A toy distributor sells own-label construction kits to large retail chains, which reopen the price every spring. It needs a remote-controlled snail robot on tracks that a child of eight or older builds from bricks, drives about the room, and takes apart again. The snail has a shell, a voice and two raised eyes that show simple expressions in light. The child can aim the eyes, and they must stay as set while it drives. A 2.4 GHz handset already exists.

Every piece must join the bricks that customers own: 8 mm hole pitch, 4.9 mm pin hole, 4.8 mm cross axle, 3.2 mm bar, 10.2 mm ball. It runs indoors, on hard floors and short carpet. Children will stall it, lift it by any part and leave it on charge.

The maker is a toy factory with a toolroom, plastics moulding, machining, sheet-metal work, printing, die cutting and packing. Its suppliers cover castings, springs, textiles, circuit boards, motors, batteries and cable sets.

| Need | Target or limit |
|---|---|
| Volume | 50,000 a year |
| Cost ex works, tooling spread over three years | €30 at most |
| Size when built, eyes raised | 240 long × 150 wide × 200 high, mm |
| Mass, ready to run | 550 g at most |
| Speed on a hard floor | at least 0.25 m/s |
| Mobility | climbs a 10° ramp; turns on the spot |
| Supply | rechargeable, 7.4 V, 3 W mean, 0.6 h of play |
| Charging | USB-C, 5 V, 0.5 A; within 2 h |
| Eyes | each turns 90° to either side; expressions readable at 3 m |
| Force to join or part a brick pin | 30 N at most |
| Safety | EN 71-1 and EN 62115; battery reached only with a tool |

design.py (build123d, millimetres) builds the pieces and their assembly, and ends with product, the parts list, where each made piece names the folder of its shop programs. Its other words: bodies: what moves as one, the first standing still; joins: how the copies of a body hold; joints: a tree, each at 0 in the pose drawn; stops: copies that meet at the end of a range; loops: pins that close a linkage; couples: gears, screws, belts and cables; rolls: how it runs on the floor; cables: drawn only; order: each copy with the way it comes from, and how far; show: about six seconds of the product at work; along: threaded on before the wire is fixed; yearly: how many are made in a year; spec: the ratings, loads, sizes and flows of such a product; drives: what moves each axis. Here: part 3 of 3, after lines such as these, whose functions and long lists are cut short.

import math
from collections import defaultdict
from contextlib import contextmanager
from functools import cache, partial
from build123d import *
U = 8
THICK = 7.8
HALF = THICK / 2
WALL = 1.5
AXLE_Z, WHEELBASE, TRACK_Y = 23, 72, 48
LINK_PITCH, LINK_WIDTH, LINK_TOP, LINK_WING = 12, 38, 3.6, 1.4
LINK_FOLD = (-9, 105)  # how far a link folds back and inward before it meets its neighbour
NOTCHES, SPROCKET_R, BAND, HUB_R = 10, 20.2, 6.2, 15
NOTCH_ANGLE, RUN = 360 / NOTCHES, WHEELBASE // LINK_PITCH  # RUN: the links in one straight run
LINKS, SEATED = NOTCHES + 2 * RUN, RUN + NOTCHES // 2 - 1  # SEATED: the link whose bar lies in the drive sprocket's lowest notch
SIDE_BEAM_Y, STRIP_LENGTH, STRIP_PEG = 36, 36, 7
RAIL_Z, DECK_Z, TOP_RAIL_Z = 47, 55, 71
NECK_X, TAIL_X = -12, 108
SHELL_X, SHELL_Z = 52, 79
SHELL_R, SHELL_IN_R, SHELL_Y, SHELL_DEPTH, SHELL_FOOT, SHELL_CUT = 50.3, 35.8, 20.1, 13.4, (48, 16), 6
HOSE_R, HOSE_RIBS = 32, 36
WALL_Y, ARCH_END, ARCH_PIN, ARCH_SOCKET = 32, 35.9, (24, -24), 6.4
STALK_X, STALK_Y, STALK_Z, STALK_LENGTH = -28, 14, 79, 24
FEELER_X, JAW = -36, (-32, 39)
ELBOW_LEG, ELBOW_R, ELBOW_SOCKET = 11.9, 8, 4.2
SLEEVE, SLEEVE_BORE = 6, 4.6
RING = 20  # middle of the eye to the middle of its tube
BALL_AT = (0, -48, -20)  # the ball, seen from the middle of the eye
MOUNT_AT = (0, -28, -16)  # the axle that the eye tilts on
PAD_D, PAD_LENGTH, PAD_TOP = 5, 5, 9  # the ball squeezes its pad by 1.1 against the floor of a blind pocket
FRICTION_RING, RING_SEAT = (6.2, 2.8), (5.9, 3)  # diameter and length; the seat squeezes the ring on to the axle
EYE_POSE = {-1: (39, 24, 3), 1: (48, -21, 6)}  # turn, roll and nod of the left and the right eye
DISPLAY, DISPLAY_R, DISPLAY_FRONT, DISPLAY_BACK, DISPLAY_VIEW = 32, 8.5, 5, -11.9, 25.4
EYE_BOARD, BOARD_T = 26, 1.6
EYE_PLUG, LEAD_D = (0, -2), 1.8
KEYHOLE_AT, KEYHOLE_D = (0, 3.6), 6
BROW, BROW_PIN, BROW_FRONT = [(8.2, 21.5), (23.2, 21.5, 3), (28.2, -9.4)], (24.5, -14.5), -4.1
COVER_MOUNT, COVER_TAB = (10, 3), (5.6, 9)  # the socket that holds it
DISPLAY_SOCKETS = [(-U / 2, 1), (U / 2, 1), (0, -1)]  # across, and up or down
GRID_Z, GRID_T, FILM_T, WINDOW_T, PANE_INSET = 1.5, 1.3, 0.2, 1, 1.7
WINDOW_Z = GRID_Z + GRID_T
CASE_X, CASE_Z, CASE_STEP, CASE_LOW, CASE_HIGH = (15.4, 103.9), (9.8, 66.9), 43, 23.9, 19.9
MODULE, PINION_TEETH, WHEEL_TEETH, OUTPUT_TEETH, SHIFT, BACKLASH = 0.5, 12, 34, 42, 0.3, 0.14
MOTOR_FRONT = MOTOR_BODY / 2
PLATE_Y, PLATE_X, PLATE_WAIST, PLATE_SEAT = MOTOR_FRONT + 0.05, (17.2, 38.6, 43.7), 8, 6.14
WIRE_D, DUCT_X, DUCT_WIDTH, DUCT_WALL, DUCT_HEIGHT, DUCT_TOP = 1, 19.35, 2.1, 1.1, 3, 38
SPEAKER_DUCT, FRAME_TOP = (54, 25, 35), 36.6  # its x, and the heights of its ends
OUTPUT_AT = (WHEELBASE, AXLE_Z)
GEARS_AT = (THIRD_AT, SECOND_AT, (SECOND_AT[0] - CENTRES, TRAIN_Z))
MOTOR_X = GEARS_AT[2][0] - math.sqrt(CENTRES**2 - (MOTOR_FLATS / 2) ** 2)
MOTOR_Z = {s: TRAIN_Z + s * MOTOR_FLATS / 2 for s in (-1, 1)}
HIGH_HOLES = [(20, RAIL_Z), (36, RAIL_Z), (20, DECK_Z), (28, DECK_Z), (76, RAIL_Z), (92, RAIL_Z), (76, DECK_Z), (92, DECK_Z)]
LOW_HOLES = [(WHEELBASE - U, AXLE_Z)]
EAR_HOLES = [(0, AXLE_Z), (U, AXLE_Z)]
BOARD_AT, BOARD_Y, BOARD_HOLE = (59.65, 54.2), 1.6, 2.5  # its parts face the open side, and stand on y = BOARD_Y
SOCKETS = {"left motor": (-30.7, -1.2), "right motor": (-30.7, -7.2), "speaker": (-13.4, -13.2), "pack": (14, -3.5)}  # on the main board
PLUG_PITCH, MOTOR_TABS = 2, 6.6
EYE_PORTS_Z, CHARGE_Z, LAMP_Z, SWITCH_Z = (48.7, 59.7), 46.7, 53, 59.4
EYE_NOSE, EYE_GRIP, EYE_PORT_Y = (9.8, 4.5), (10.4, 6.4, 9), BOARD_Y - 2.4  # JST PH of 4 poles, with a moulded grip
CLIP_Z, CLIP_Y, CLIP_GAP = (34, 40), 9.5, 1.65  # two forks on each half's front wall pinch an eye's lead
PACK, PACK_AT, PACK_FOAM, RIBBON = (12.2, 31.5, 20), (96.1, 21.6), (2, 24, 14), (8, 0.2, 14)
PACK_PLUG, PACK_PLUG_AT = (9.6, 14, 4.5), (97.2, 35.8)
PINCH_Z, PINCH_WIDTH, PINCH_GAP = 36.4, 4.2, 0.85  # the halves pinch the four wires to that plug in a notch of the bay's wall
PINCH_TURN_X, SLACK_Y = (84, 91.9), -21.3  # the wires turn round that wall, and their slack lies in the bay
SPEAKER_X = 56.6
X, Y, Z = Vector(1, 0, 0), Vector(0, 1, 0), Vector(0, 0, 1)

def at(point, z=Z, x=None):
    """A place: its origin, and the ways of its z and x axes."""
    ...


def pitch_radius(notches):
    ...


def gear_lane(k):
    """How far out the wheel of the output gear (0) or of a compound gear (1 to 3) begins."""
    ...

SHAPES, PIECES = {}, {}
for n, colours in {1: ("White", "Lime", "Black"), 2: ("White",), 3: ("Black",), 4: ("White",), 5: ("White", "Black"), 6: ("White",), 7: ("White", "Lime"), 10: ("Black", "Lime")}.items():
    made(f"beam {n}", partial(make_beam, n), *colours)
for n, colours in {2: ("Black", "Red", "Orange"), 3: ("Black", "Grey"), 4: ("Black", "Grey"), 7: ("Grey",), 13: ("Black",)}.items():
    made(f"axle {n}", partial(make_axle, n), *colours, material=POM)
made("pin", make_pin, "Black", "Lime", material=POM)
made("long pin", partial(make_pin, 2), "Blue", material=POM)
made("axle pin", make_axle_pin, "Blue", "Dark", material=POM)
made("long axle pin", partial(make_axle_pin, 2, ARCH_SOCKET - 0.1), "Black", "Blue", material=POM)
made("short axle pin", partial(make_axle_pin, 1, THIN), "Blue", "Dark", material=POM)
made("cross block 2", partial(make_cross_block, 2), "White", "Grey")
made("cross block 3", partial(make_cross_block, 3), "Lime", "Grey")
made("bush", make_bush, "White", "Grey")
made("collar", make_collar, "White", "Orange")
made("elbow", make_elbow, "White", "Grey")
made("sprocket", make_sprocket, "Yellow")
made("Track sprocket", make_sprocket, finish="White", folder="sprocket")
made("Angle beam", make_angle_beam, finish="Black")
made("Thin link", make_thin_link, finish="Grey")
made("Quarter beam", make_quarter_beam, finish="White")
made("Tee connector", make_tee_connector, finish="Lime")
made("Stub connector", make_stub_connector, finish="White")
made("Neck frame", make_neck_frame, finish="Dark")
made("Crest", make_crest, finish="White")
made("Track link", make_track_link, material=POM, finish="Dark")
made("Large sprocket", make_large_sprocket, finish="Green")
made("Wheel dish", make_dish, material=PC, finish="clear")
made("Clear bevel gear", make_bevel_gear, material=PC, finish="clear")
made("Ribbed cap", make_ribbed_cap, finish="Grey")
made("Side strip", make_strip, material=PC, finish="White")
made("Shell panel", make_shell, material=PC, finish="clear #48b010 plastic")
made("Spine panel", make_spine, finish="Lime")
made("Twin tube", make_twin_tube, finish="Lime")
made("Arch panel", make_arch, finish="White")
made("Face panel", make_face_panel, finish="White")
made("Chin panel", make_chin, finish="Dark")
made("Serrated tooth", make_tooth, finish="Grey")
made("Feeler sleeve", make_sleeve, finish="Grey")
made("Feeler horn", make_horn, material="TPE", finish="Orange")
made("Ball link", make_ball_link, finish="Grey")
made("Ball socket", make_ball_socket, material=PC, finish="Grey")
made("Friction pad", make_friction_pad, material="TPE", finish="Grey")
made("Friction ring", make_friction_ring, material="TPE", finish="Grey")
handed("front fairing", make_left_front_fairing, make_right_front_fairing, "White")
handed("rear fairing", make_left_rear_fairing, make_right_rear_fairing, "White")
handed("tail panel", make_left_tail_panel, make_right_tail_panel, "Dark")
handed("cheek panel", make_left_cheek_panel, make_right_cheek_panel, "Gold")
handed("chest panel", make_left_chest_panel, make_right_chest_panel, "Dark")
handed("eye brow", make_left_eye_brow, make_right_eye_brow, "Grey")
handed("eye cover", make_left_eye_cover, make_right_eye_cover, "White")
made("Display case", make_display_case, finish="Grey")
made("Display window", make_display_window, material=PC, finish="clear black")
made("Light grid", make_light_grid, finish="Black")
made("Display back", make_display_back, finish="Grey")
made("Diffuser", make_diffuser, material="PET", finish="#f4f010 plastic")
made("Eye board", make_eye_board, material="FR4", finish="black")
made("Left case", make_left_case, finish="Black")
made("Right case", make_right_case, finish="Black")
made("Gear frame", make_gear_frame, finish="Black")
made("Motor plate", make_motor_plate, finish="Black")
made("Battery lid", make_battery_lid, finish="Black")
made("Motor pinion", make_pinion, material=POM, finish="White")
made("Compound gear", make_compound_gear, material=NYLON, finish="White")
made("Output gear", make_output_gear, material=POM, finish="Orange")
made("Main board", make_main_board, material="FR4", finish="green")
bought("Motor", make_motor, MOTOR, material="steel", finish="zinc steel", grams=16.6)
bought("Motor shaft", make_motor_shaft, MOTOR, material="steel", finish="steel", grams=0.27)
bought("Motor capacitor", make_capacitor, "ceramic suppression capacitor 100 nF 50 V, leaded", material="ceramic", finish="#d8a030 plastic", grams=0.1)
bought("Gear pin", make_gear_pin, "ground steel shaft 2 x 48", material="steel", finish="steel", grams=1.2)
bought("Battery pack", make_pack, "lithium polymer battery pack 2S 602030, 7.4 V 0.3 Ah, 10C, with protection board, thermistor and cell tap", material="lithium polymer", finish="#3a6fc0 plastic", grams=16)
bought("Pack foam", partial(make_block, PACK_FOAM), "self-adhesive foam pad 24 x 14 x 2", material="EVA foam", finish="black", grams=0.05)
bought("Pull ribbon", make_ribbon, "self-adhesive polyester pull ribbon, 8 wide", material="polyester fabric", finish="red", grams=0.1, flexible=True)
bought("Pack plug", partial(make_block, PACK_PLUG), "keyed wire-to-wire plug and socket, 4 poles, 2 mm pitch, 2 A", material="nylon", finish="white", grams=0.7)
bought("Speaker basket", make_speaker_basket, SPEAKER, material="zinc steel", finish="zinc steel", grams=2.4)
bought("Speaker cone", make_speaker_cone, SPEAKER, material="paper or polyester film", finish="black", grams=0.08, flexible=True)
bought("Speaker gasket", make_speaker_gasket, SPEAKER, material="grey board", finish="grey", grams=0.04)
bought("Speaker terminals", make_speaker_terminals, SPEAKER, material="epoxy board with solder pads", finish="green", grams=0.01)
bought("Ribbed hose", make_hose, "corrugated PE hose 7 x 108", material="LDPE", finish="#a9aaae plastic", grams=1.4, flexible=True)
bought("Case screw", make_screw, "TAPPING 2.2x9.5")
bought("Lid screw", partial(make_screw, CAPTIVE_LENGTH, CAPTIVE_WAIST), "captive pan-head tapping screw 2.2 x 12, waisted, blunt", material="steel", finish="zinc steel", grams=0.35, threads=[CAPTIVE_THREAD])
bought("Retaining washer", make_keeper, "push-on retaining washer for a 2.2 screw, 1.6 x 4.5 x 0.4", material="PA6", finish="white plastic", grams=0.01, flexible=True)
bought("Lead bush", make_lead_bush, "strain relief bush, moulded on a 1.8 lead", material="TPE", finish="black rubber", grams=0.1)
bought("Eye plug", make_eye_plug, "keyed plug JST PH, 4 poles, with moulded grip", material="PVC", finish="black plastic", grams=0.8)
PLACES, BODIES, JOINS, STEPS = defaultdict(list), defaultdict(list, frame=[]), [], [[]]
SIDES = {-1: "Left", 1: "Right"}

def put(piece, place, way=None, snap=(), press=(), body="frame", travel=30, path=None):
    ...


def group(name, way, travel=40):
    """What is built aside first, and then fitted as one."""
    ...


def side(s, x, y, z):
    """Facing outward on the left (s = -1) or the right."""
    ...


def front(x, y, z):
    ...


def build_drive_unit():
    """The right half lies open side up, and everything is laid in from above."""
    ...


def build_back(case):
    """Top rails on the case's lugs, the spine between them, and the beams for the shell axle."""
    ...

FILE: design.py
def build_head():
    """Built forward from the neck frame, a layer of 8 at a time."""
    x1, x2, x3, x4 = (NECK_X - U * k for k in (1, 2, 3, 4))
    low, high, chin_z = DECK_Z + U, TOP_RAIL_Z, AXLE_Z
    frame = put("Neck frame", front(NECK_X, 0, 39))
    neck_pins, upright, through, blocks = {}, {}, [], {}
    for s in SIDES:
        neck_pins[s] = [put("Black pin", at((NECK_X, s * 20, z), Y), s * Y, snap=[frame]) for z in (31, RAIL_Z, DECK_Z)]
        put("White cross block 2", at((NECK_X, s * 24, 31), Y, Z), s * Y, snap=neck_pins[s][:1])
        through.append(put("Blue long pin", at((x1 + 4, s * U, low), -X), -X, snap=[frame]))
        blocks[s] = put("White cross block 2", at((x1, s * U, low), X, s * Y), -X, snap=through[-1:])
    crest = put("Crest", front(x2, 0, STALK_Z), -X, snap=through)
    upper = [put("Blue long pin", at((x2 + 4, s * U, high), -X), X, snap=[crest]) for s in SIDES]
    bar = put("White beam 7", at((x1, -24, high), X), X, snap=upper)
    lower = [put("Black pin", at((x2 - 4, 0, low), X), -X, snap=[crest])]
    for s in SIDES:
        upper.append(put("Blue long pin", at((x2 + 4, s * 16, high), -X), -X, snap=[bar]))
        link = put("White beam 2", at((x2, s * 16, low), X, Z), -X, snap=upper[-1:])
        lower.append(put("Black pin", at((x2 - 4, s * 16, low), X), -X, snap=[link]))
        upright[s] = put("Black axle 3", at((x1, s * 16, DECK_Z)), -Z, press=[blocks[s]], travel=24)
        rings = [put("Quarter beam", at((x1, s * 16, DECK_Z + dz), -s * Z, -X), -Z, press=[upright[s]], travel=24) for dz in (2, -2)]
        peg = put("Blue axle pin", at((x1, s * 32, DECK_Z + 4)), Z, press=rings)
        put("White beam 1", at((x1, s * 32, low)), Z, snap=[peg])
    put("White beam 5", at((x3, -16, high), X), -X, snap=upper)
    jaw_bar = put("White beam 7", at((x3, -24, low), X), -X, snap=lower)
    for z in (chin_z - U, chin_z):
        pins = [put("Black pin", at((x1 + 4, s * 16, z), X), -X, snap=[frame]) for s in SIDES]
        chin_bar = put("Black beam 5", at((x1, -16, z), X), -X, snap=pins)
    pins = [put("Dark short axle pin", at((x2 + 4, s * U, chin_z), X), -X, snap=[chin_bar]) for s in SIDES]
    chin = put("Chin panel", front(x2, 0, chin_z), -X, press=pins)
    axle = put("Red axle 2", at((x2 - 4, 0, chin_z + U), X), -X, press=[chin])
    put("Serrated tooth", front(x3, 0, chin_z + U), -X, press=[axle])
    chests = [put(f"{name} chest panel", at((x1, s * 16, RAIL_Z), -Z, -Y), press=[upright[s]], path=[-8.5 * Z, 30 * s * Y]) for s, name in SIDES.items()]
    axle = put("Black axle 4", at((STALK_X, 0, STALK_Z), Y), -Y, press=[crest], travel=50)
    balls = {s: put("Ball link", at((STALK_X, s * STALK_Y, STALK_Z), Y, Z), s * Y, press=[axle]) for s in SIDES}
    spacers = [put("Grey bush", at((JAW[0], s * U, JAW[1]), Y), -X) for s in SIDES]
    face = put("Face panel", front(FEELER_X, 0, STALK_Z), -X)
    put("Grey axle 4", at((JAW[0], 0, JAW[1]), Y), -Y, press=[face, *chests, *spacers], travel=50)
    axle = put("Black axle 3", at((FEELER_X, 0, STALK_Z), Y), -Y, press=[face], travel=50)
    for s, name in SIDES.items():
        put("White collar", at((FEELER_X, s * 6, STALK_Z), Y), s * Y, press=[axle], travel=40)
        elbow = put("Grey elbow", at((FEELER_X, s * RING, STALK_Z), Z, Y if s < 0 else -X), s * Y, press=[axle])
        peg = put("Blue axle pin", at((x2 + 4, s * 24, high), X), -X, snap=[bar])
        put(f"{name} cheek panel", front(x2, s * 24, high), -X, press=[peg])
        peg = put("Dark axle pin", at((x4 + 4, s * 24, low), X), -X, snap=[jaw_bar])
        put("Serrated tooth", front(x4, s * 24, low), -X, press=[peg])
        sleeve = put("Feeler sleeve", front(FEELER_X - ELBOW_LEG - 0.05, s * RING, STALK_Z), -X, press=[elbow])
        put("Feeler horn", front(FEELER_X - ELBOW_LEG - 0.05 - SLEEVE, s * RING, STALK_Z), -X, press=[sleeve])
    return neck_pins, balls


def build_rails(s, case, neck_pins=()):
    """The two front rails of one side."""
    pins = [put("Black pin", at((x, s * 20, z), Y), s * Y, snap=[case]) for x, z in HIGH_HOLES[:3]]
    low = put("White beam 7", at((NECK_X, s * 24, RAIL_Z), Y), s * Y, snap=[*pins[:2], *neck_pins[1:2]])
    return low, put("White beam 6", at((NECK_X, s * 24, DECK_Z), Y), s * Y, snap=[pins[2], *neck_pins[2:]])


def build_rear(s, case):
    """The two rear rails of one side, with half of the tail."""
    out = s * Y
    pins = [put("Black pin", at((x, s * 20, z), Y), out, snap=[case]) for x, z in (*HIGH_HOLES[4:6], HIGH_HOLES[7])]
    with group(f"{SIDES[s]} tail", out):
        high = put("White beam 5", at((TAIL_X, s * 24, DECK_Z), Y, -X), snap=pins[2:])
        pin = put("Black pin", at((TAIL_X, s * 20, DECK_Z), Y), -out, snap=[high])
        hanger = put("Black beam 3", at((TAIL_X, s * 16, DECK_Z), Y, -Z), -out, snap=[pin])
        peg = put("Dark short axle pin", at((TAIL_X, s * 20, RAIL_Z - U), -out), out, snap=[hanger])
        put(f"{SIDES[s]} tail panel", side(s, TAIL_X, 24, RAIL_Z - U), out, press=[peg], travel=40)
    return put("White beam 5", at((TAIL_X, s * 24, RAIL_Z), Y, -X), out, snap=pins[:2]), hanger, high


def build_shell(s, rail, rear_pin):
    out, x, y, z = s * Y, SHELL_X - SHELL_FOOT[0], s * 16, SHELL_Z + SHELL_FOOT[1]
    front_pin = put("Black pin", at((NECK_X, s * 12, TOP_RAIL_Z), Y), out, snap=[rail])
    with group(f"{SIDES[s]} shell", out):
        shell = put("Shell panel", side(s, SHELL_X, SHELL_Y, SHELL_Z))
        axle = put("Red axle 2", at((x - 4, y, z), X), -X, press=[shell])
        block = put("Lime cross block 3", at((x - U, y, z - U), Y, Z), -X, press=[axle])
        axle = put("Black axle 2", at((x - 12, y, z - 16), X), -X, press=[block])
        put("White cross block 2", at((NECK_X, y, TOP_RAIL_Z), Y, Z), -X, press=[axle], snap=[front_pin])
        pin = put("Lime pin", at((x - U, s * 12, z - U), Y), -out, snap=[block])
        put("Lime beam 1", at((x - U, s * U, z - U), Y), -out, snap=[pin])
        peg = put("Dark axle pin", at((TAIL_X - 4, y, z), X), X, press=[shell])
        tee = put("Tee connector", at((TAIL_X, y, z), X, -Z), X, snap=[peg])
        axle = put("Black axle 2", at((TAIL_X, y, z - 12)), -Z, press=[tee])
        put("Tee connector", at((TAIL_X, y, TOP_RAIL_Z), Y, Z), -Z, press=[axle], snap=[rear_pin])


def link_places(s):
    """The links lie between hinge points: along the top, round the rear sprocket, and back."""
    r, step = pitch_radius(NOTCHES), 2 * math.pi / NOTCHES
    hinges = [(x, r) for x in range(0, WHEELBASE, LINK_PITCH)] + [(WHEELBASE + r * math.sin(k * step), r * math.cos(k * step)) for k in range(NOTCHES // 2)]
    hinges = [Vector(x, s * TRACK_Y, AXLE_Z + z) for x, z in hinges + [(WHEELBASE - x, -z) for x, z in hinges]]
    return [at((a + b) / 2, (b - a).cross(Y), b - a) for a, b in zip(hinges, hinges[1:] + hinges[:1])]


def link_body(s, k):
    return f"{SIDES[s]} link {k % LINKS + 1}"

def link_heading(k, turn=0):
    """How far link k has swung round from the top run, once the sprockets have turned forward by turn degrees."""
    along = (k + 0.5 - turn / NOTCH_ANGLE) % LINKS
    return NOTCH_ANGLE * sum(min(max(along - start, 0), NOTCHES / 2) for start in (RUN, RUN + LINKS / 2))


def link_fold(k, turn=0):
    """The angle between link k and the one whose eyes are clipped on its stubs."""
    return (link_heading(k + 1, turn) - link_heading(k, turn)) % 360


def build_track(s, case, output):
    """The side beam is the outer bearing of both axles; it stands on a long pin and a spacer beside each."""
    out, name, wheels = s * Y, SIDES[s], {}
    pins = [put("Blue long pin", at((x, s * 24, z), out), out, snap=[case]) for x, z in (EAR_HOLES[1], *LOW_HOLES)]
    for pin, (x, z) in zip(pins, (EAR_HOLES[1], *LOW_HOLES)):
        put("Black beam 1", at((x, s * 28, z), Y), out, snap=[pin])
    axles = {}
    for x, body, bushes in ((0, f"{name} idler", (12, 28)), (WHEELBASE, f"{name} drive", (28,))):
        axles[x, body] = put("Grey axle 7", at((x, s * SIDE_BEAM_Y, AXLE_Z), Y), out, press=[output] if x else [], body=body, travel=60)
        for y in bushes:
            put("Grey bush", at((x, s * y, AXLE_Z), Y), out, press=[axles[x, body]], body=body, travel=45, path=[-8.2 * out, -24 * Z] if y < 16 else None)
    beam = put("Black beam 10", at((0, s * SIDE_BEAM_Y, AXLE_Z), Y), out, snap=pins, travel=40)
    put("Side strip", side(s, WHEELBASE / 2, SIDE_BEAM_Y + HALF, AXLE_Z), out, press=[beam])
    for (x, body), axle in axles.items():
        wheels[body] = put("Track sprocket", side(s, x, TRACK_Y, AXLE_Z), out, press=[axle], body=body)
        put("Wheel dish", side(s, x, TRACK_Y + THICK + 0.05, AXLE_Z), out, press=[axle], body=body)
    # The chain is closed by lifting the first link and clipping it down over the stubs of the last
    links = []
    for k, place in enumerate(link_places(s)):
        links.append(put("Track link", place, snap=links[-1:] + links[:1] * (k == LINKS - 1), body=link_body(s, k), path=[7 * place.z_axis.direction, 45 * out]))
    return wheels


def build_discs():
    axle = put("Black axle 13", at((SHELL_X, 0, SHELL_Z), Y), -Y, body="discs", travel=110)
    for s in SIDES:
        for piece, y in (("Large sprocket", 24), ("Yellow sprocket", 36), ("Clear bevel gear", 44), ("Orange collar", 50)):
            put(piece, side(s, SHELL_X, y, SHELL_Z), s * Y, press=[axle], body="discs", travel=40)


def build_wall(s, case, decks, tail_beams):
    """Arch, hose, uprights and fairings, pushed on as one."""
    out, name, y = s * Y, SIDES[s], s * WALL_Y
    pegs = [put("Black long axle pin", at((SHELL_X + e * ARCH_PIN[0], s * 28, DECK_Z), -out), out, snap=[deck, case]) for e, deck in zip((-1, 1), decks)]
    with group(f"{name} wall", out):
        arch = put("Arch panel", side(s, SHELL_X, WALL_Y, SHELL_Z), press=pegs)
        with group(f"{name} hose", Z, 20):
            hose = put("Ribbed hose", side(s, SHELL_X, WALL_Y, SHELL_Z))
            stubs = [put("Stub connector", at((SHELL_X + e * HOSE_R, y, TOP_RAIL_Z), X, Z), -Z, press=[hose]) for e in (-1, 1)]
        for e, stub, end in zip((-1, 1), stubs, ("front", "rear")):
            x, way = SHELL_X + e * 40, e * X
            axle = put("Black axle 3", at((x, y, DECK_Z + U), X), way, press=[arch])
            pin = put("Black pin", at((x - 4 * e, y, TOP_RAIL_Z), X), way, snap=[stub])
            post = put("White beam 4", at((x, y, DECK_Z), X, Z), way, snap=[pin])
            peg = put("Blue axle pin", at((x + 4 * e, y, SHELL_Z), -way), way, snap=[post])
            put(f"{name} {end} fairing", side(s, x + U * e, WALL_Y, DECK_Z + U), way, press=[axle, peg])
    peg = put("Blue long axle pin", at((TAIL_X, s * 28, RAIL_Z), -out), out, snap=tail_beams)
    put("White cross block 2", at((TAIL_X - U, y, RAIL_Z)), out, press=[peg])


def eye_frame(s):
    """x across, y up and z forward, from the middle of the eye's ring."""
    turn, roll, nod = EYE_POSE[s]
    return Pos(STALK_X, s * STALK_Y, STALK_Z + STALK_LENGTH) * Rot(Z=turn) * Rot(X=roll) * Rot(Y=nod) * front(0, 0, 0) * Pos(-Vector(BALL_AT))


def in_eye(s, point):
    return (eye_frame(s) * Pos(point)).position


def eye_way(s, way):
    return in_eye(s, way) - in_eye(s, (0, 0, 0))


def build_eye(s, ball):
    name, frame = SIDES[s], eye_frame(s)
    _, low, rear = MOUNT_AT

    def fit(piece, place, way=None, body=f"{name} eye", **joins):
        return put(piece, frame * place, None if way is None else eye_way(s, way), body=body, **joins)

    with group(f"{name} eye", eye_way(s, Y), 30):
        case = fit("Display case", Pos())
        fit("Display window", Pos(Z=WINDOW_Z), -Z)
        grid = fit("Light grid", Pos(Z=GRID_Z), -Z)
        JOINS.append([fit("Diffuser", Pos(Z=GRID_Z - FILM_T), -Z), grid, "glue"])
        fit("Eye board", Pos(Z=-BOARD_T), -Z)
        back = fit("Display back", Pos(), -Z, snap=[case])
        fit("Lead bush", Pos(*EYE_PLUG, DISPLAY_BACK), snap=[back], path=[eye_way(s, Y) * (KEYHOLE_AT[1] - EYE_PLUG[1]), eye_way(s, -Z) * U])
        blocks = []
        for x, e in DISPLAY_SOCKETS:
            peg = fit("Dark axle pin", at((x, e * DISPLAY / 2, -U), e * Y), e * Y, press=[back])
            blocks.append(fit(f"Grey cross block {2 if e > 0 else 3}", at((x, e * RING, -U), Y, Z), e * Y, snap=[peg]))
        top, bottom = (fit("Grey axle 3", at((0, e * RING, 0), X), X, press=held, travel=40) for e, held in ((1, blocks[:2]), (-1, blocks[2:])))
        axles = [bottom, None, fit("Red axle 2", at((0, -RING, rear), X), X, press=blocks[2:]), None]
        with group(f"{name} clamp", eye_way(s, -Y), 20):
            block = fit("Grey cross block 2", at((0, low, -U), Y, Z))
            axles[1] = fit("Red axle 2" if s > 0 else "Orange axle 2", at((0, low, 0), X), X, press=[block])
            peg = fit("Dark short axle pin", at((0, low - 4, -U), Y), -Y, snap=[block])
            cap = fit("Ribbed cap", at((0, low - 4.1, -U), -Y), -Y, press=[peg])
        socket = fit("Ball socket", at(BALL_AT, -X, Z), X, body=f"{name} stalk", snap=[ball])
        pad = fit("Friction pad", Pos(Y=PAD_TOP - PAD_LENGTH / 2) * at(BALL_AT, Y), -Y, body=f"{name} stalk", press=[socket])
        ring = fit("Friction ring", Pos(X=RING_SEAT[1] / 2 - HALF) * at(MOUNT_AT, X), -X)
        axles[3] = fit("Red axle 2" if s > 0 else "Orange axle 2", at(MOUNT_AT, X), X, press=[ring])
        for e, hand in ((1, "Left"), (-1, "Right")):
            for z, pair in ((0, axles[:2]), (rear, axles[2:])):
                fit("Thin link", at((e * 6, -RING, z), X, -Y), e * X, press=pair)
            with group(f"{name} ring {hand}", eye_way(s, e * X), 20):
                elbow = fit("White elbow", Pos(e * RING, RING) * Rot(Z=225 - 45 * e), press=[top])
                axle = fit("Grey axle 3", at((e * RING, 0, 0), Y), -Y, press=[elbow])
                for piece, y in (("White collar", 6), ("White bush", 0), ("White collar", -6)):
                    fit(piece, at((e * RING, y, 0), Y, Z), -Y, press=[axle])
                fit("White elbow", Pos(e * RING, -RING) * Rot(Z=45 + 45 * e), -Y, press=[axle, bottom])
        for e, hand in ((1, "Left"), (-1, "Right")):
            mount = fit("Black axle 2", Pos(e * COVER_MOUNT[0], COVER_MOUNT[1], -12), -Z, press=[back])
            with group(f"{name} cover {hand}", eye_way(s, -Z), 30):
                cover = fit(f"{hand} eye cover", Pos(), press=[mount])
                peg = fit("Blue short axle pin", Pos(e * BROW_PIN[0], BROW_PIN[1], -12), Z, press=[cover])
                fit(f"{hand} eye brow", Pos(Z=BROW_FRONT), Z, snap=[peg])
    put("Eye plug", at((CASE_X[0], EYE_PORT_Y, EYE_PORTS_Z[s > 0]), -X, Z), -X, travel=U)
    return socket, pad, ring, (blocks[2], cap)


CASES, GEARS = build_drive_unit()
RAILS = {-1: build_rails(-1, CASES[-1])}
with group("head", Y, 90):
    NECK_PINS, BALLS = build_head()
JOINS += [[pin, rail, "snap"] for pin, rail in zip(NECK_PINS[-1][1:], RAILS[-1])]
RAILS[1] = build_rails(1, CASES[1], NECK_PINS[1])
EYES = {s: build_eye(s, BALLS[s]) for s in SIDES}  # their leads are plugged in and clipped while the top is still open
TOP_RAILS, REAR_PINS = build_back(CASES)
REAR_RAILS = {s: build_rear(s, CASES[s]) for s in SIDES}
WHEELS = {body: copy for s in SIDES for body, copy in build_track(s, CASES[s], GEARS[s][0]).items()}
for s in SIDES:
    build_shell(s, TOP_RAILS[s][0], REAR_PINS[s])
build_discs()
for s in SIDES:
    build_wall(s, CASES[s], (RAILS[s][1], REAR_RAILS[s][2]), REAR_RAILS[s][:2])


def copies(piece):
    shape = SHAPES[PIECES[piece].get("folder", piece)]()
    return [place * shape for place in PLACES[piece]]


if __name__ == "__main__":
    assembly = Compound(children=[
        *copies("White beam 1"),  # White beam 1
        *copies("Lime beam 1"),  # Lime beam 1
        *copies("Black beam 1"),  # Black beam 1
        *copies("White beam 2"),  # White beam 2
        *copies("Black beam 3"),  # Black beam 3
        *copies("White beam 4"),  # White beam 4
        *copies("White beam 5"),  # White beam 5
        *copies("Black beam 5"),  # Black beam 5
        *copies("White beam 6"),  # White beam 6
        *copies("White beam 7"),  # White beam 7
        *copies("Lime beam 7"),  # Lime beam 7
        *copies("Lime beam 10"),  # Lime beam 10
        *copies("Black beam 10"),  # Black beam 10
        *copies("Black axle 2"),  # Black axle 2
        *copies("Red axle 2"),  # Red axle 2
        *copies("Orange axle 2"),  # Orange axle 2
        *copies("Black axle 3"),  # Black axle 3
        *copies("Grey axle 3"),  # Grey axle 3
        *copies("Black axle 4"),  # Black axle 4
        *copies("Grey axle 4"),  # Grey axle 4
        *copies("Grey axle 7"),  # Grey axle 7
        *copies("Black axle 13"),  # Black axle 13
        *copies("Black pin"),  # Black pin
        *copies("Lime pin"),  # Lime pin
        *copies("Blue long pin"),  # Blue long pin
        *copies("Blue axle pin"),  # Blue axle pin
        *copies("Dark axle pin"),  # Dark axle pin
        *copies("Black long axle pin"),  # Black long axle pin
        *copies("Blue long axle pin"),  # Blue long axle pin
        *copies("Blue short axle pin"),  # Blue short axle pin
        *copies("Dark short axle pin"),  # Dark short axle pin
        *copies("White cross block 2"),  # White cross block 2
        *copies("Grey cross block 2"),  # Grey cross block 2
        *copies("Lime cross block 3"),  # Lime cross block 3
        *copies("Grey cross block 3"),  # Grey cross block 3
        *copies("White bush"),  # White bush
        *copies("Grey bush"),  # Grey bush
        *copies("White collar"),  # White collar
        *copies("Orange collar"),  # Orange collar
        *copies("White elbow"),  # White elbow
        *copies("Grey elbow"),  # Grey elbow
        *copies("Yellow sprocket"),  # Yellow sprocket
        *copies("Track sprocket"),  # Track sprocket
        *copies("Angle beam"),  # Angle beam
        *copies("Thin link"),  # Thin link
        *copies("Quarter beam"),  # Quarter beam
        *copies("Tee connector"),  # Tee connector
        *copies("Stub connector"),  # Stub connector
        *copies("Neck frame"),  # Neck frame
        *copies("Crest"),  # Crest
        *copies("Track link"),  # Track link
        *copies("Large sprocket"),  # Large sprocket
        *copies("Wheel dish"),  # Wheel dish
        *copies("Clear bevel gear"),  # Clear bevel gear
        *copies("Ribbed cap"),  # Ribbed cap
        *copies("Side strip"),  # Side strip
        *copies("Shell panel"),  # Shell panel
        *copies("Spine panel"),  # Spine panel
        *copies("Twin tube"),  # Twin tube
        *copies("Arch panel"),  # Arch panel
        *copies("Face panel"),  # Face panel
        *copies("Chin panel"),  # Chin panel
        *copies("Serrated tooth"),  # Serrated tooth
        *copies("Feeler sleeve"),  # Feeler sleeve
        *copies("Feeler horn"),  # Feeler horn
        *copies("Ball link"),  # Ball link
        *copies("Ball socket"),  # Ball socket
        *copies("Friction pad"),  # Friction pad
        *copies("Friction ring"),  # Friction ring
        *copies("Left front fairing"),  # Left front fairing
        *copies("Right front fairing"),  # Right front fairing
        *copies("Left rear fairing"),  # Left rear fairing
        *copies("Right rear fairing"),  # Right rear fairing
        *copies("Left tail panel"),  # Left tail panel
        *copies("Right tail panel"),  # Right tail panel
        *copies("Left cheek panel"),  # Left cheek panel
        *copies("Right cheek panel"),  # Right cheek panel
        *copies("Left chest panel"),  # Left chest panel
        *copies("Right chest panel"),  # Right chest panel
        *copies("Left eye brow"),  # Left eye brow
        *copies("Right eye brow"),  # Right eye brow
        *copies("Left eye cover"),  # Left eye cover
        *copies("Right eye cover"),  # Right eye cover
        *copies("Display case"),  # Display case
        *copies("Display window"),  # Display window
        *copies("Light grid"),  # Light grid
        *copies("Display back"),  # Display back
        *copies("Diffuser"),  # Diffuser
        *copies("Eye board"),  # Eye board
        *copies("Left case"),  # Left case
        *copies("Right case"),  # Right case
        *copies("Gear frame"),  # Gear frame
        *copies("Motor plate"),  # Motor plate
        *copies("Battery lid"),  # Battery lid
        *copies("Motor pinion"),  # Motor pinion
        *copies("Compound gear"),  # Compound gear
        *copies("Output gear"),  # Output gear
        *copies("Main board"),  # Main board
        *copies("Motor"),  # Motor
        *copies("Motor shaft"),  # Motor shaft
        *copies("Motor capacitor"),  # Motor capacitor
        *copies("Gear pin"),  # Gear pin
        *copies("Battery pack"),  # Battery pack
        *copies("Pack foam"),  # Pack foam
        *copies("Pull ribbon"),  # Pull ribbon
        *copies("Pack plug"),  # Pack plug
        *copies("Speaker basket"),  # Speaker basket
        *copies("Speaker cone"),  # Speaker cone
        *copies("Speaker gasket"),  # Speaker gasket
        *copies("Speaker terminals"),  # Speaker terminals
        *copies("Ribbed hose"),  # Ribbed hose
        *copies("Case screw"),  # Case screw
        *copies("Lid screw"),  # Lid screw
        *copies("Retaining washer"),  # Retaining washer
        *copies("Lead bush"),  # Lead bush
        *copies("Eye plug"),  # Eye plug
    ])


# ---- Axes


def hinge(name, on, moves, point, axis=Y, **more):
    return {"name": name, "type": "hinge", "on": on, "moves": moves, "at": list(point), "axis": list(axis), **more}


BALL_RANGE = {-1: {"tilt": [-46, 34], "lean": [-52, 47], "turn": [-180, 180]}, 1: {"tilt": [-50, 39], "lean": [-49, 33], "turn": [-180, 180]}}
ASIDE = {-1: {"left stalk.tilt": 15, "left stalk.lean": -52}, 1: {"right stalk.tilt": -50, "right stalk.lean": 33}}  # where each eye is pushed to let the other pass
NOD_RANGE = [-13.5, 3]
JOINTS, COUPLES, STOPS, LOOPS = [hinge("shell discs", "frame", "discs", (SHELL_X, 0, SHELL_Z))], [], [], []
for s, name in SIDES.items():
    hand = name.lower()
    stages = [("drive", OUTPUT_AT), *[(f"gear {k}", point) for k, point in enumerate(GEARS_AT, 1)], ("rotor", (MOTOR_X, MOTOR_Z[s]))]
    JOINTS += [hinge(f"{hand} {stage}", "frame", f"{name} {stage}", (x, s * (gear_lane(k) if k < 4 else MOTOR_FRONT), z)) for k, (stage, (x, z)) in enumerate(stages)]
    COUPLES += [{"follows": f"{hand} {stages[k + 1][0]}", "drive": f"{hand} {stages[k][0]}", "ratio": -(WHEEL_TEETH if k else OUTPUT_TEETH) / PINION_TEETH, "between": [GEARS[s][k + 1], GEARS[s][k]]} for k in range(4)]
    JOINTS.append(hinge(f"{hand} idler", "frame", f"{name} idler", (0, s * 24, AXLE_Z)))  # the track turns it
    bars = [(place * Pos(LINK_PITCH / 2, 0)).position for place in link_places(s)]
    JOINTS.append(hinge(f"{hand} track", f"{name} drive", link_body(s, SEATED), bars[SEATED], limp=True, range=[0, NOTCH_ANGLE]))
    for k in range(SEATED - 1, SEATED - LINKS, -1):
        JOINTS.append(hinge(link_body(s, k).lower(), link_body(s, k + 1), link_body(s, k), bars[k], -Y, limp=True, range=[end - link_fold(k) for end in LINK_FOLD]))
    LOOPS.append({"between": [link_body(s, SEATED + 1), link_body(s, SEATED)], "at": list(bars[SEATED]), "axis": list(Y)})
    socket, pad, ring, stops = EYES[s]
    JOINTS.append({"name": f"{hand} stalk", "type": "ball", "on": "frame", "moves": f"{name} stalk", "at": list(in_eye(s, BALL_AT)), "axis": list(Z), "range": BALL_RANGE[s], "after": ASIDE[-s], "holds_by": [pad, BALLS[s]]})
    JOINTS.append(hinge(f"{hand} eye", f"{name} stalk", f"{name} eye", in_eye(s, MOUNT_AT), eye_way(s, X), range=NOD_RANGE, after=ASIDE[-s], holds_by=[ring, socket]))
    STOPS += [{"joint": f"{hand} eye", "at": end, "between": [socket, stop]} for end, stop in zip(NOD_RANGE, stops)]

# ---- Electrics
# Rail VM, 7.4 V, 1.4 A at most: pack -> keyed plug in the bay -> socket BT1 -> 1.5 A resettable fuse -> MOSFET Q1, which the slide switch works.
# Rail 3.3 V, 0.4 A: step-down converter U1 on VM. It feeds the radio controller, the amplifier and both eyes.
# Charging: 5 V, 0.5 A at USB-C socket J2 in the rear wall -> step-up charger U5 -> fuse -> pack, 0.3 A to 4.2 V a cell.
# The pack's four wires are plus, minus, thermistor and cell tap: U5 balances the cells, and stops when they are hot or cold. Lamp D1 shows it at work.
# Left motor: DRV8848 bridge A -> 0.3 A resettable fuse -> J3 -> two wires. Right motor: bridge B -> its fuse -> J4 -> two wires.
# Each is pulsed to 6 V and limited to 0.61 A. The controller reads both shunts and the bridges' fault pin, and cuts a stall after a second;
# should it fail to, the motor's fuse trips. The USB supply wakes it too: it then sets the charger's currents and keeps the bridges asleep.
# Speaker: PAM8302 amplifier -> J7 -> two wires. Eyes: 3.3 V and an I2C bus each -> J5 and J6 in the front wall -> four-core leads.
# There is no brake, encoder or sensor; the slide switch cuts the drives.

BEND = 3.9  # a cable's bending radius, in diameters


def lead(d, colour, *corners):
    """A cable round corners, each on the frame or given with its body."""
    stops = [(p[0], Vector(p[1])) if isinstance(p[0], str) else ("frame", Vector(p)) for p in corners]
    legs = [(b - a).normalized() for (_, a), (_, b) in zip(stops, stops[1:])]
    through = [(*stops[0], legs[0])]
    for (body, corner), before, after in zip(stops[1:], legs, legs[1:]):
        reach = BEND * d * math.tan(math.radians(before.get_angle(after)) / 2)
        through += [(body, corner - before * reach, before), (body, corner + after * reach, after)]
    return {"d": d, "finish": f"{colour} rubber", "through": [[body, list(point), list(way)] for body, point, way in [*through, (*stops[-1], legs[-1])]]}


def plug(socket, pin, y):
    """The last stretch of a wire: from y straight down into its plug on the main board. pin counts half pitches from the middle."""
    x, z = BOARD_AT[0] + SOCKETS[socket][0] + pin * PLUG_PITCH / 2, BOARD_AT[1] + SOCKETS[socket][1]
    return (x, y, z), (x, BOARD_Y - 0.5, z)


CABLES, TAB_Y, LOOP_Y = [], PLATE_Y + WALL + 0.7, -10.4
for pin, colour in ((-1, "black"), (1, "red")):
    tab, apart, (speaker, start, end) = MOTOR_X + pin * MOTOR_TABS, pin * WIRE_D / 2, SPEAKER_DUCT
    duct, cross = DUCT_X - apart, MOTOR_Z[1] + 7  # the left motor's pair crosses in the corner beside the upper can
    foot = [(tab - 0.2, TAB_Y, MOTOR_Z[-1]), (duct, TAB_Y, 23.2)] if pin < 0 else [(tab, TAB_Y, MOTOR_Z[-1] - 0.5), (tab, TAB_Y, 15.3), (duct, TAB_Y, 15.3)]
    CABLES += [
        lead(WIRE_D, colour, *foot, (duct, TAB_Y, cross), (duct, LOOP_Y - apart, cross), *plug("left motor", pin, LOOP_Y - apart)),
        lead(WIRE_D, colour, (tab, -TAB_Y, MOTOR_Z[1] + 0.5), (MOTOR_X + pin * 2, -TAB_Y, 41.4), *plug("right motor", pin, -TAB_Y)),
        lead(WIRE_D, colour, (SPEAKER_X + pin, -6.15, 14.7), (SPEAKER_X + pin, -6.15, 17.5), (speaker + apart, -1.7, start - 1.5), (speaker + apart, -1.7, end + 1), (speaker + 2.5 + apart, LOOP_Y - apart, 43.5 + apart), *plug("speaker", -pin, LOOP_Y - apart)),
    ]
for pin, colour in zip((-3, -1, 1, 3), ("red", "black", "white", "blue")):
    x, z, end, rear = PACK_PLUG_AT[0] + pin * PLUG_PITCH / 2, PACK_PLUG_AT[1], PACK_PLUG[1] / 2 - 0.5, PACK_PLUG_AT[0] + 1.5 * PLUG_PITCH
    (fore, aft), level, lane = PINCH_TURN_X, PINCH_Z + pin * WIRE_D / 2, LOOP_Y + 0.5 + pin * WIRE_D / 2
    slack = [(x, -end - 2.5, z), (rear, SLACK_Y + 6, level), (rear, SLACK_Y, level), (aft, SLACK_Y, level)]
    pinch = [(aft, PINCH_GAP / 2, level), (fore, PINCH_GAP / 2, level), (fore, lane, level), (fore, lane, level + 7)]
    CABLES += [
        lead(WIRE_D, colour, (x, 12, PACK_AT[1] + PACK[2] / 2 - 0.4), (x, 12, z), (x, end, z)),
        # The slack lets the plug come out of the hatch with the pack; the pinch keeps it from the gears, and a pull from the board.
        lead(WIRE_D, colour, (x, -end, z), *slack, *pinch, *plug("pack", pin, LOOP_Y - 0.5)),
    ]
for (s, name), z in zip(SIDES.items(), EYE_PORTS_Z):
    back = [(f"{name} eye", in_eye(s, (EYE_PLUG[0], y, depth))) for y, depth in ((EYE_PLUG[1], -BOARD_T - 0.5), (EYE_PLUG[1], -28), (-36, -35))]
    clip, riser = CASE_X[0] - CLIP_GAP / 2 + 0.05, -2.5 - s * 1.25
    slack = [(12, s * 3, 78), (32, s * 3, 78), (32, s * 17.3, 78), (clip, s * 17.3, 78)]  # lies on the rails, and pays out 35 as the eye is turned
    neck = [(-14.5, s * 9, 99), (-14.5, s * 8, 79.3), (1, s * 8, 79.3), *slack, (clip, s * 17.3, 60), (clip, s * CLIP_Y, 48)]
    CABLES.append(lead(LEAD_D, "black", *back, *neck, (clip, s * CLIP_Y, 23), (riser, s * 3, 23), (riser, EYE_PORT_Y, z), (CASE_X[0] + 3, EYE_PORT_Y, z)))


def tracks_at(turn):
    """Both tracks, run forward by turn degrees of their sprockets."""
    move = {"roll": SPROCKET_R * math.radians(turn)}
    for s, name in SIDES.items():
        move[f"{name.lower()} track"] = link_heading(SEATED, turn) - link_heading(SEATED) + turn
        move |= {link_body(s, k).lower(): link_fold(k, turn) - link_fold(k) for k in range(LINKS) if k != SEATED}
    return move


def drive(turns, seconds):
    return [{"move": tracks_at(b), "seconds": seconds * (b - a) / (turns[-1] - turns[0]), "steady": True} for a, b in zip(turns, turns[1:])]


HALF_TURN = [0, *[NOTCH_ANGLE * (k + 0.5) for k in range(NOTCHES // 2)], 180]
LOOK_RIGHT = -EYE_POSE[-1][0] - EYE_POSE[1][0]

product = {
    "name": "Tracked snail brick robot toy",
    "yearly": 50000,
    "pieces": PIECES,
    "bodies": dict(BODIES),
    "joins": JOINS,
    "joints": JOINTS,
    "stops": STOPS,
    "loops": LOOPS,
    "couples": COUPLES,
    # 0.0007 N m rated and 0.0018 at the current limit, times 79.6, times 0.66 for four meshes; 150 rpm is 0.3 m/s.
    "drives": [{"joint": f"{name.lower()} drive", "by": [f"Motor-{k}", f"Motor shaft-{k}"], "rated": 0.036, "peak": 0.095, "speed": 900} for k, name in enumerate(SIDES.values(), 1)],
    "rolls": {"along": [-1, 0, 0], "wheels": [[body.lower(), copy] for body, copy in WHEELS.items()]},
    "cables": CABLES,
    "order": STEPS[0],
    # Only the tracks are powered: a hand poses the eyes and turns the discs.
    "show": [
        {"light": True, "seconds": 0.5},
        {"move": {"left stalk.lean": -12, "right stalk.lean": 12}, "seconds": 0.5},
        {"move": {"left stalk.turn": -EYE_POSE[-1][0], "right stalk.turn": -EYE_POSE[1][0], "left eye": -12, "right eye": -12, "shell discs": 180}, "seconds": 0.7},
        *drive(HALF_TURN, 1),
        {"move": {"left stalk.turn": LOOK_RIGHT, "right stalk.turn": LOOK_RIGHT, "left eye": 0, "right eye": 0}, "seconds": 0.7},
        *drive(HALF_TURN[::-1], 1),
        {"move": {"left stalk.turn": 0, "right stalk.turn": 0, "shell discs": 0}, "seconds": 1.1},
        {"move": {"left stalk.lean": 0, "right stalk.lean": 0}, "seconds": 0.5},
    ],
    "spec": {"size": [212, 135, 180], "grams": 500, "volts": 7.4, "watts": 3, "run_hours": 0.6, "use": "toy"},
}
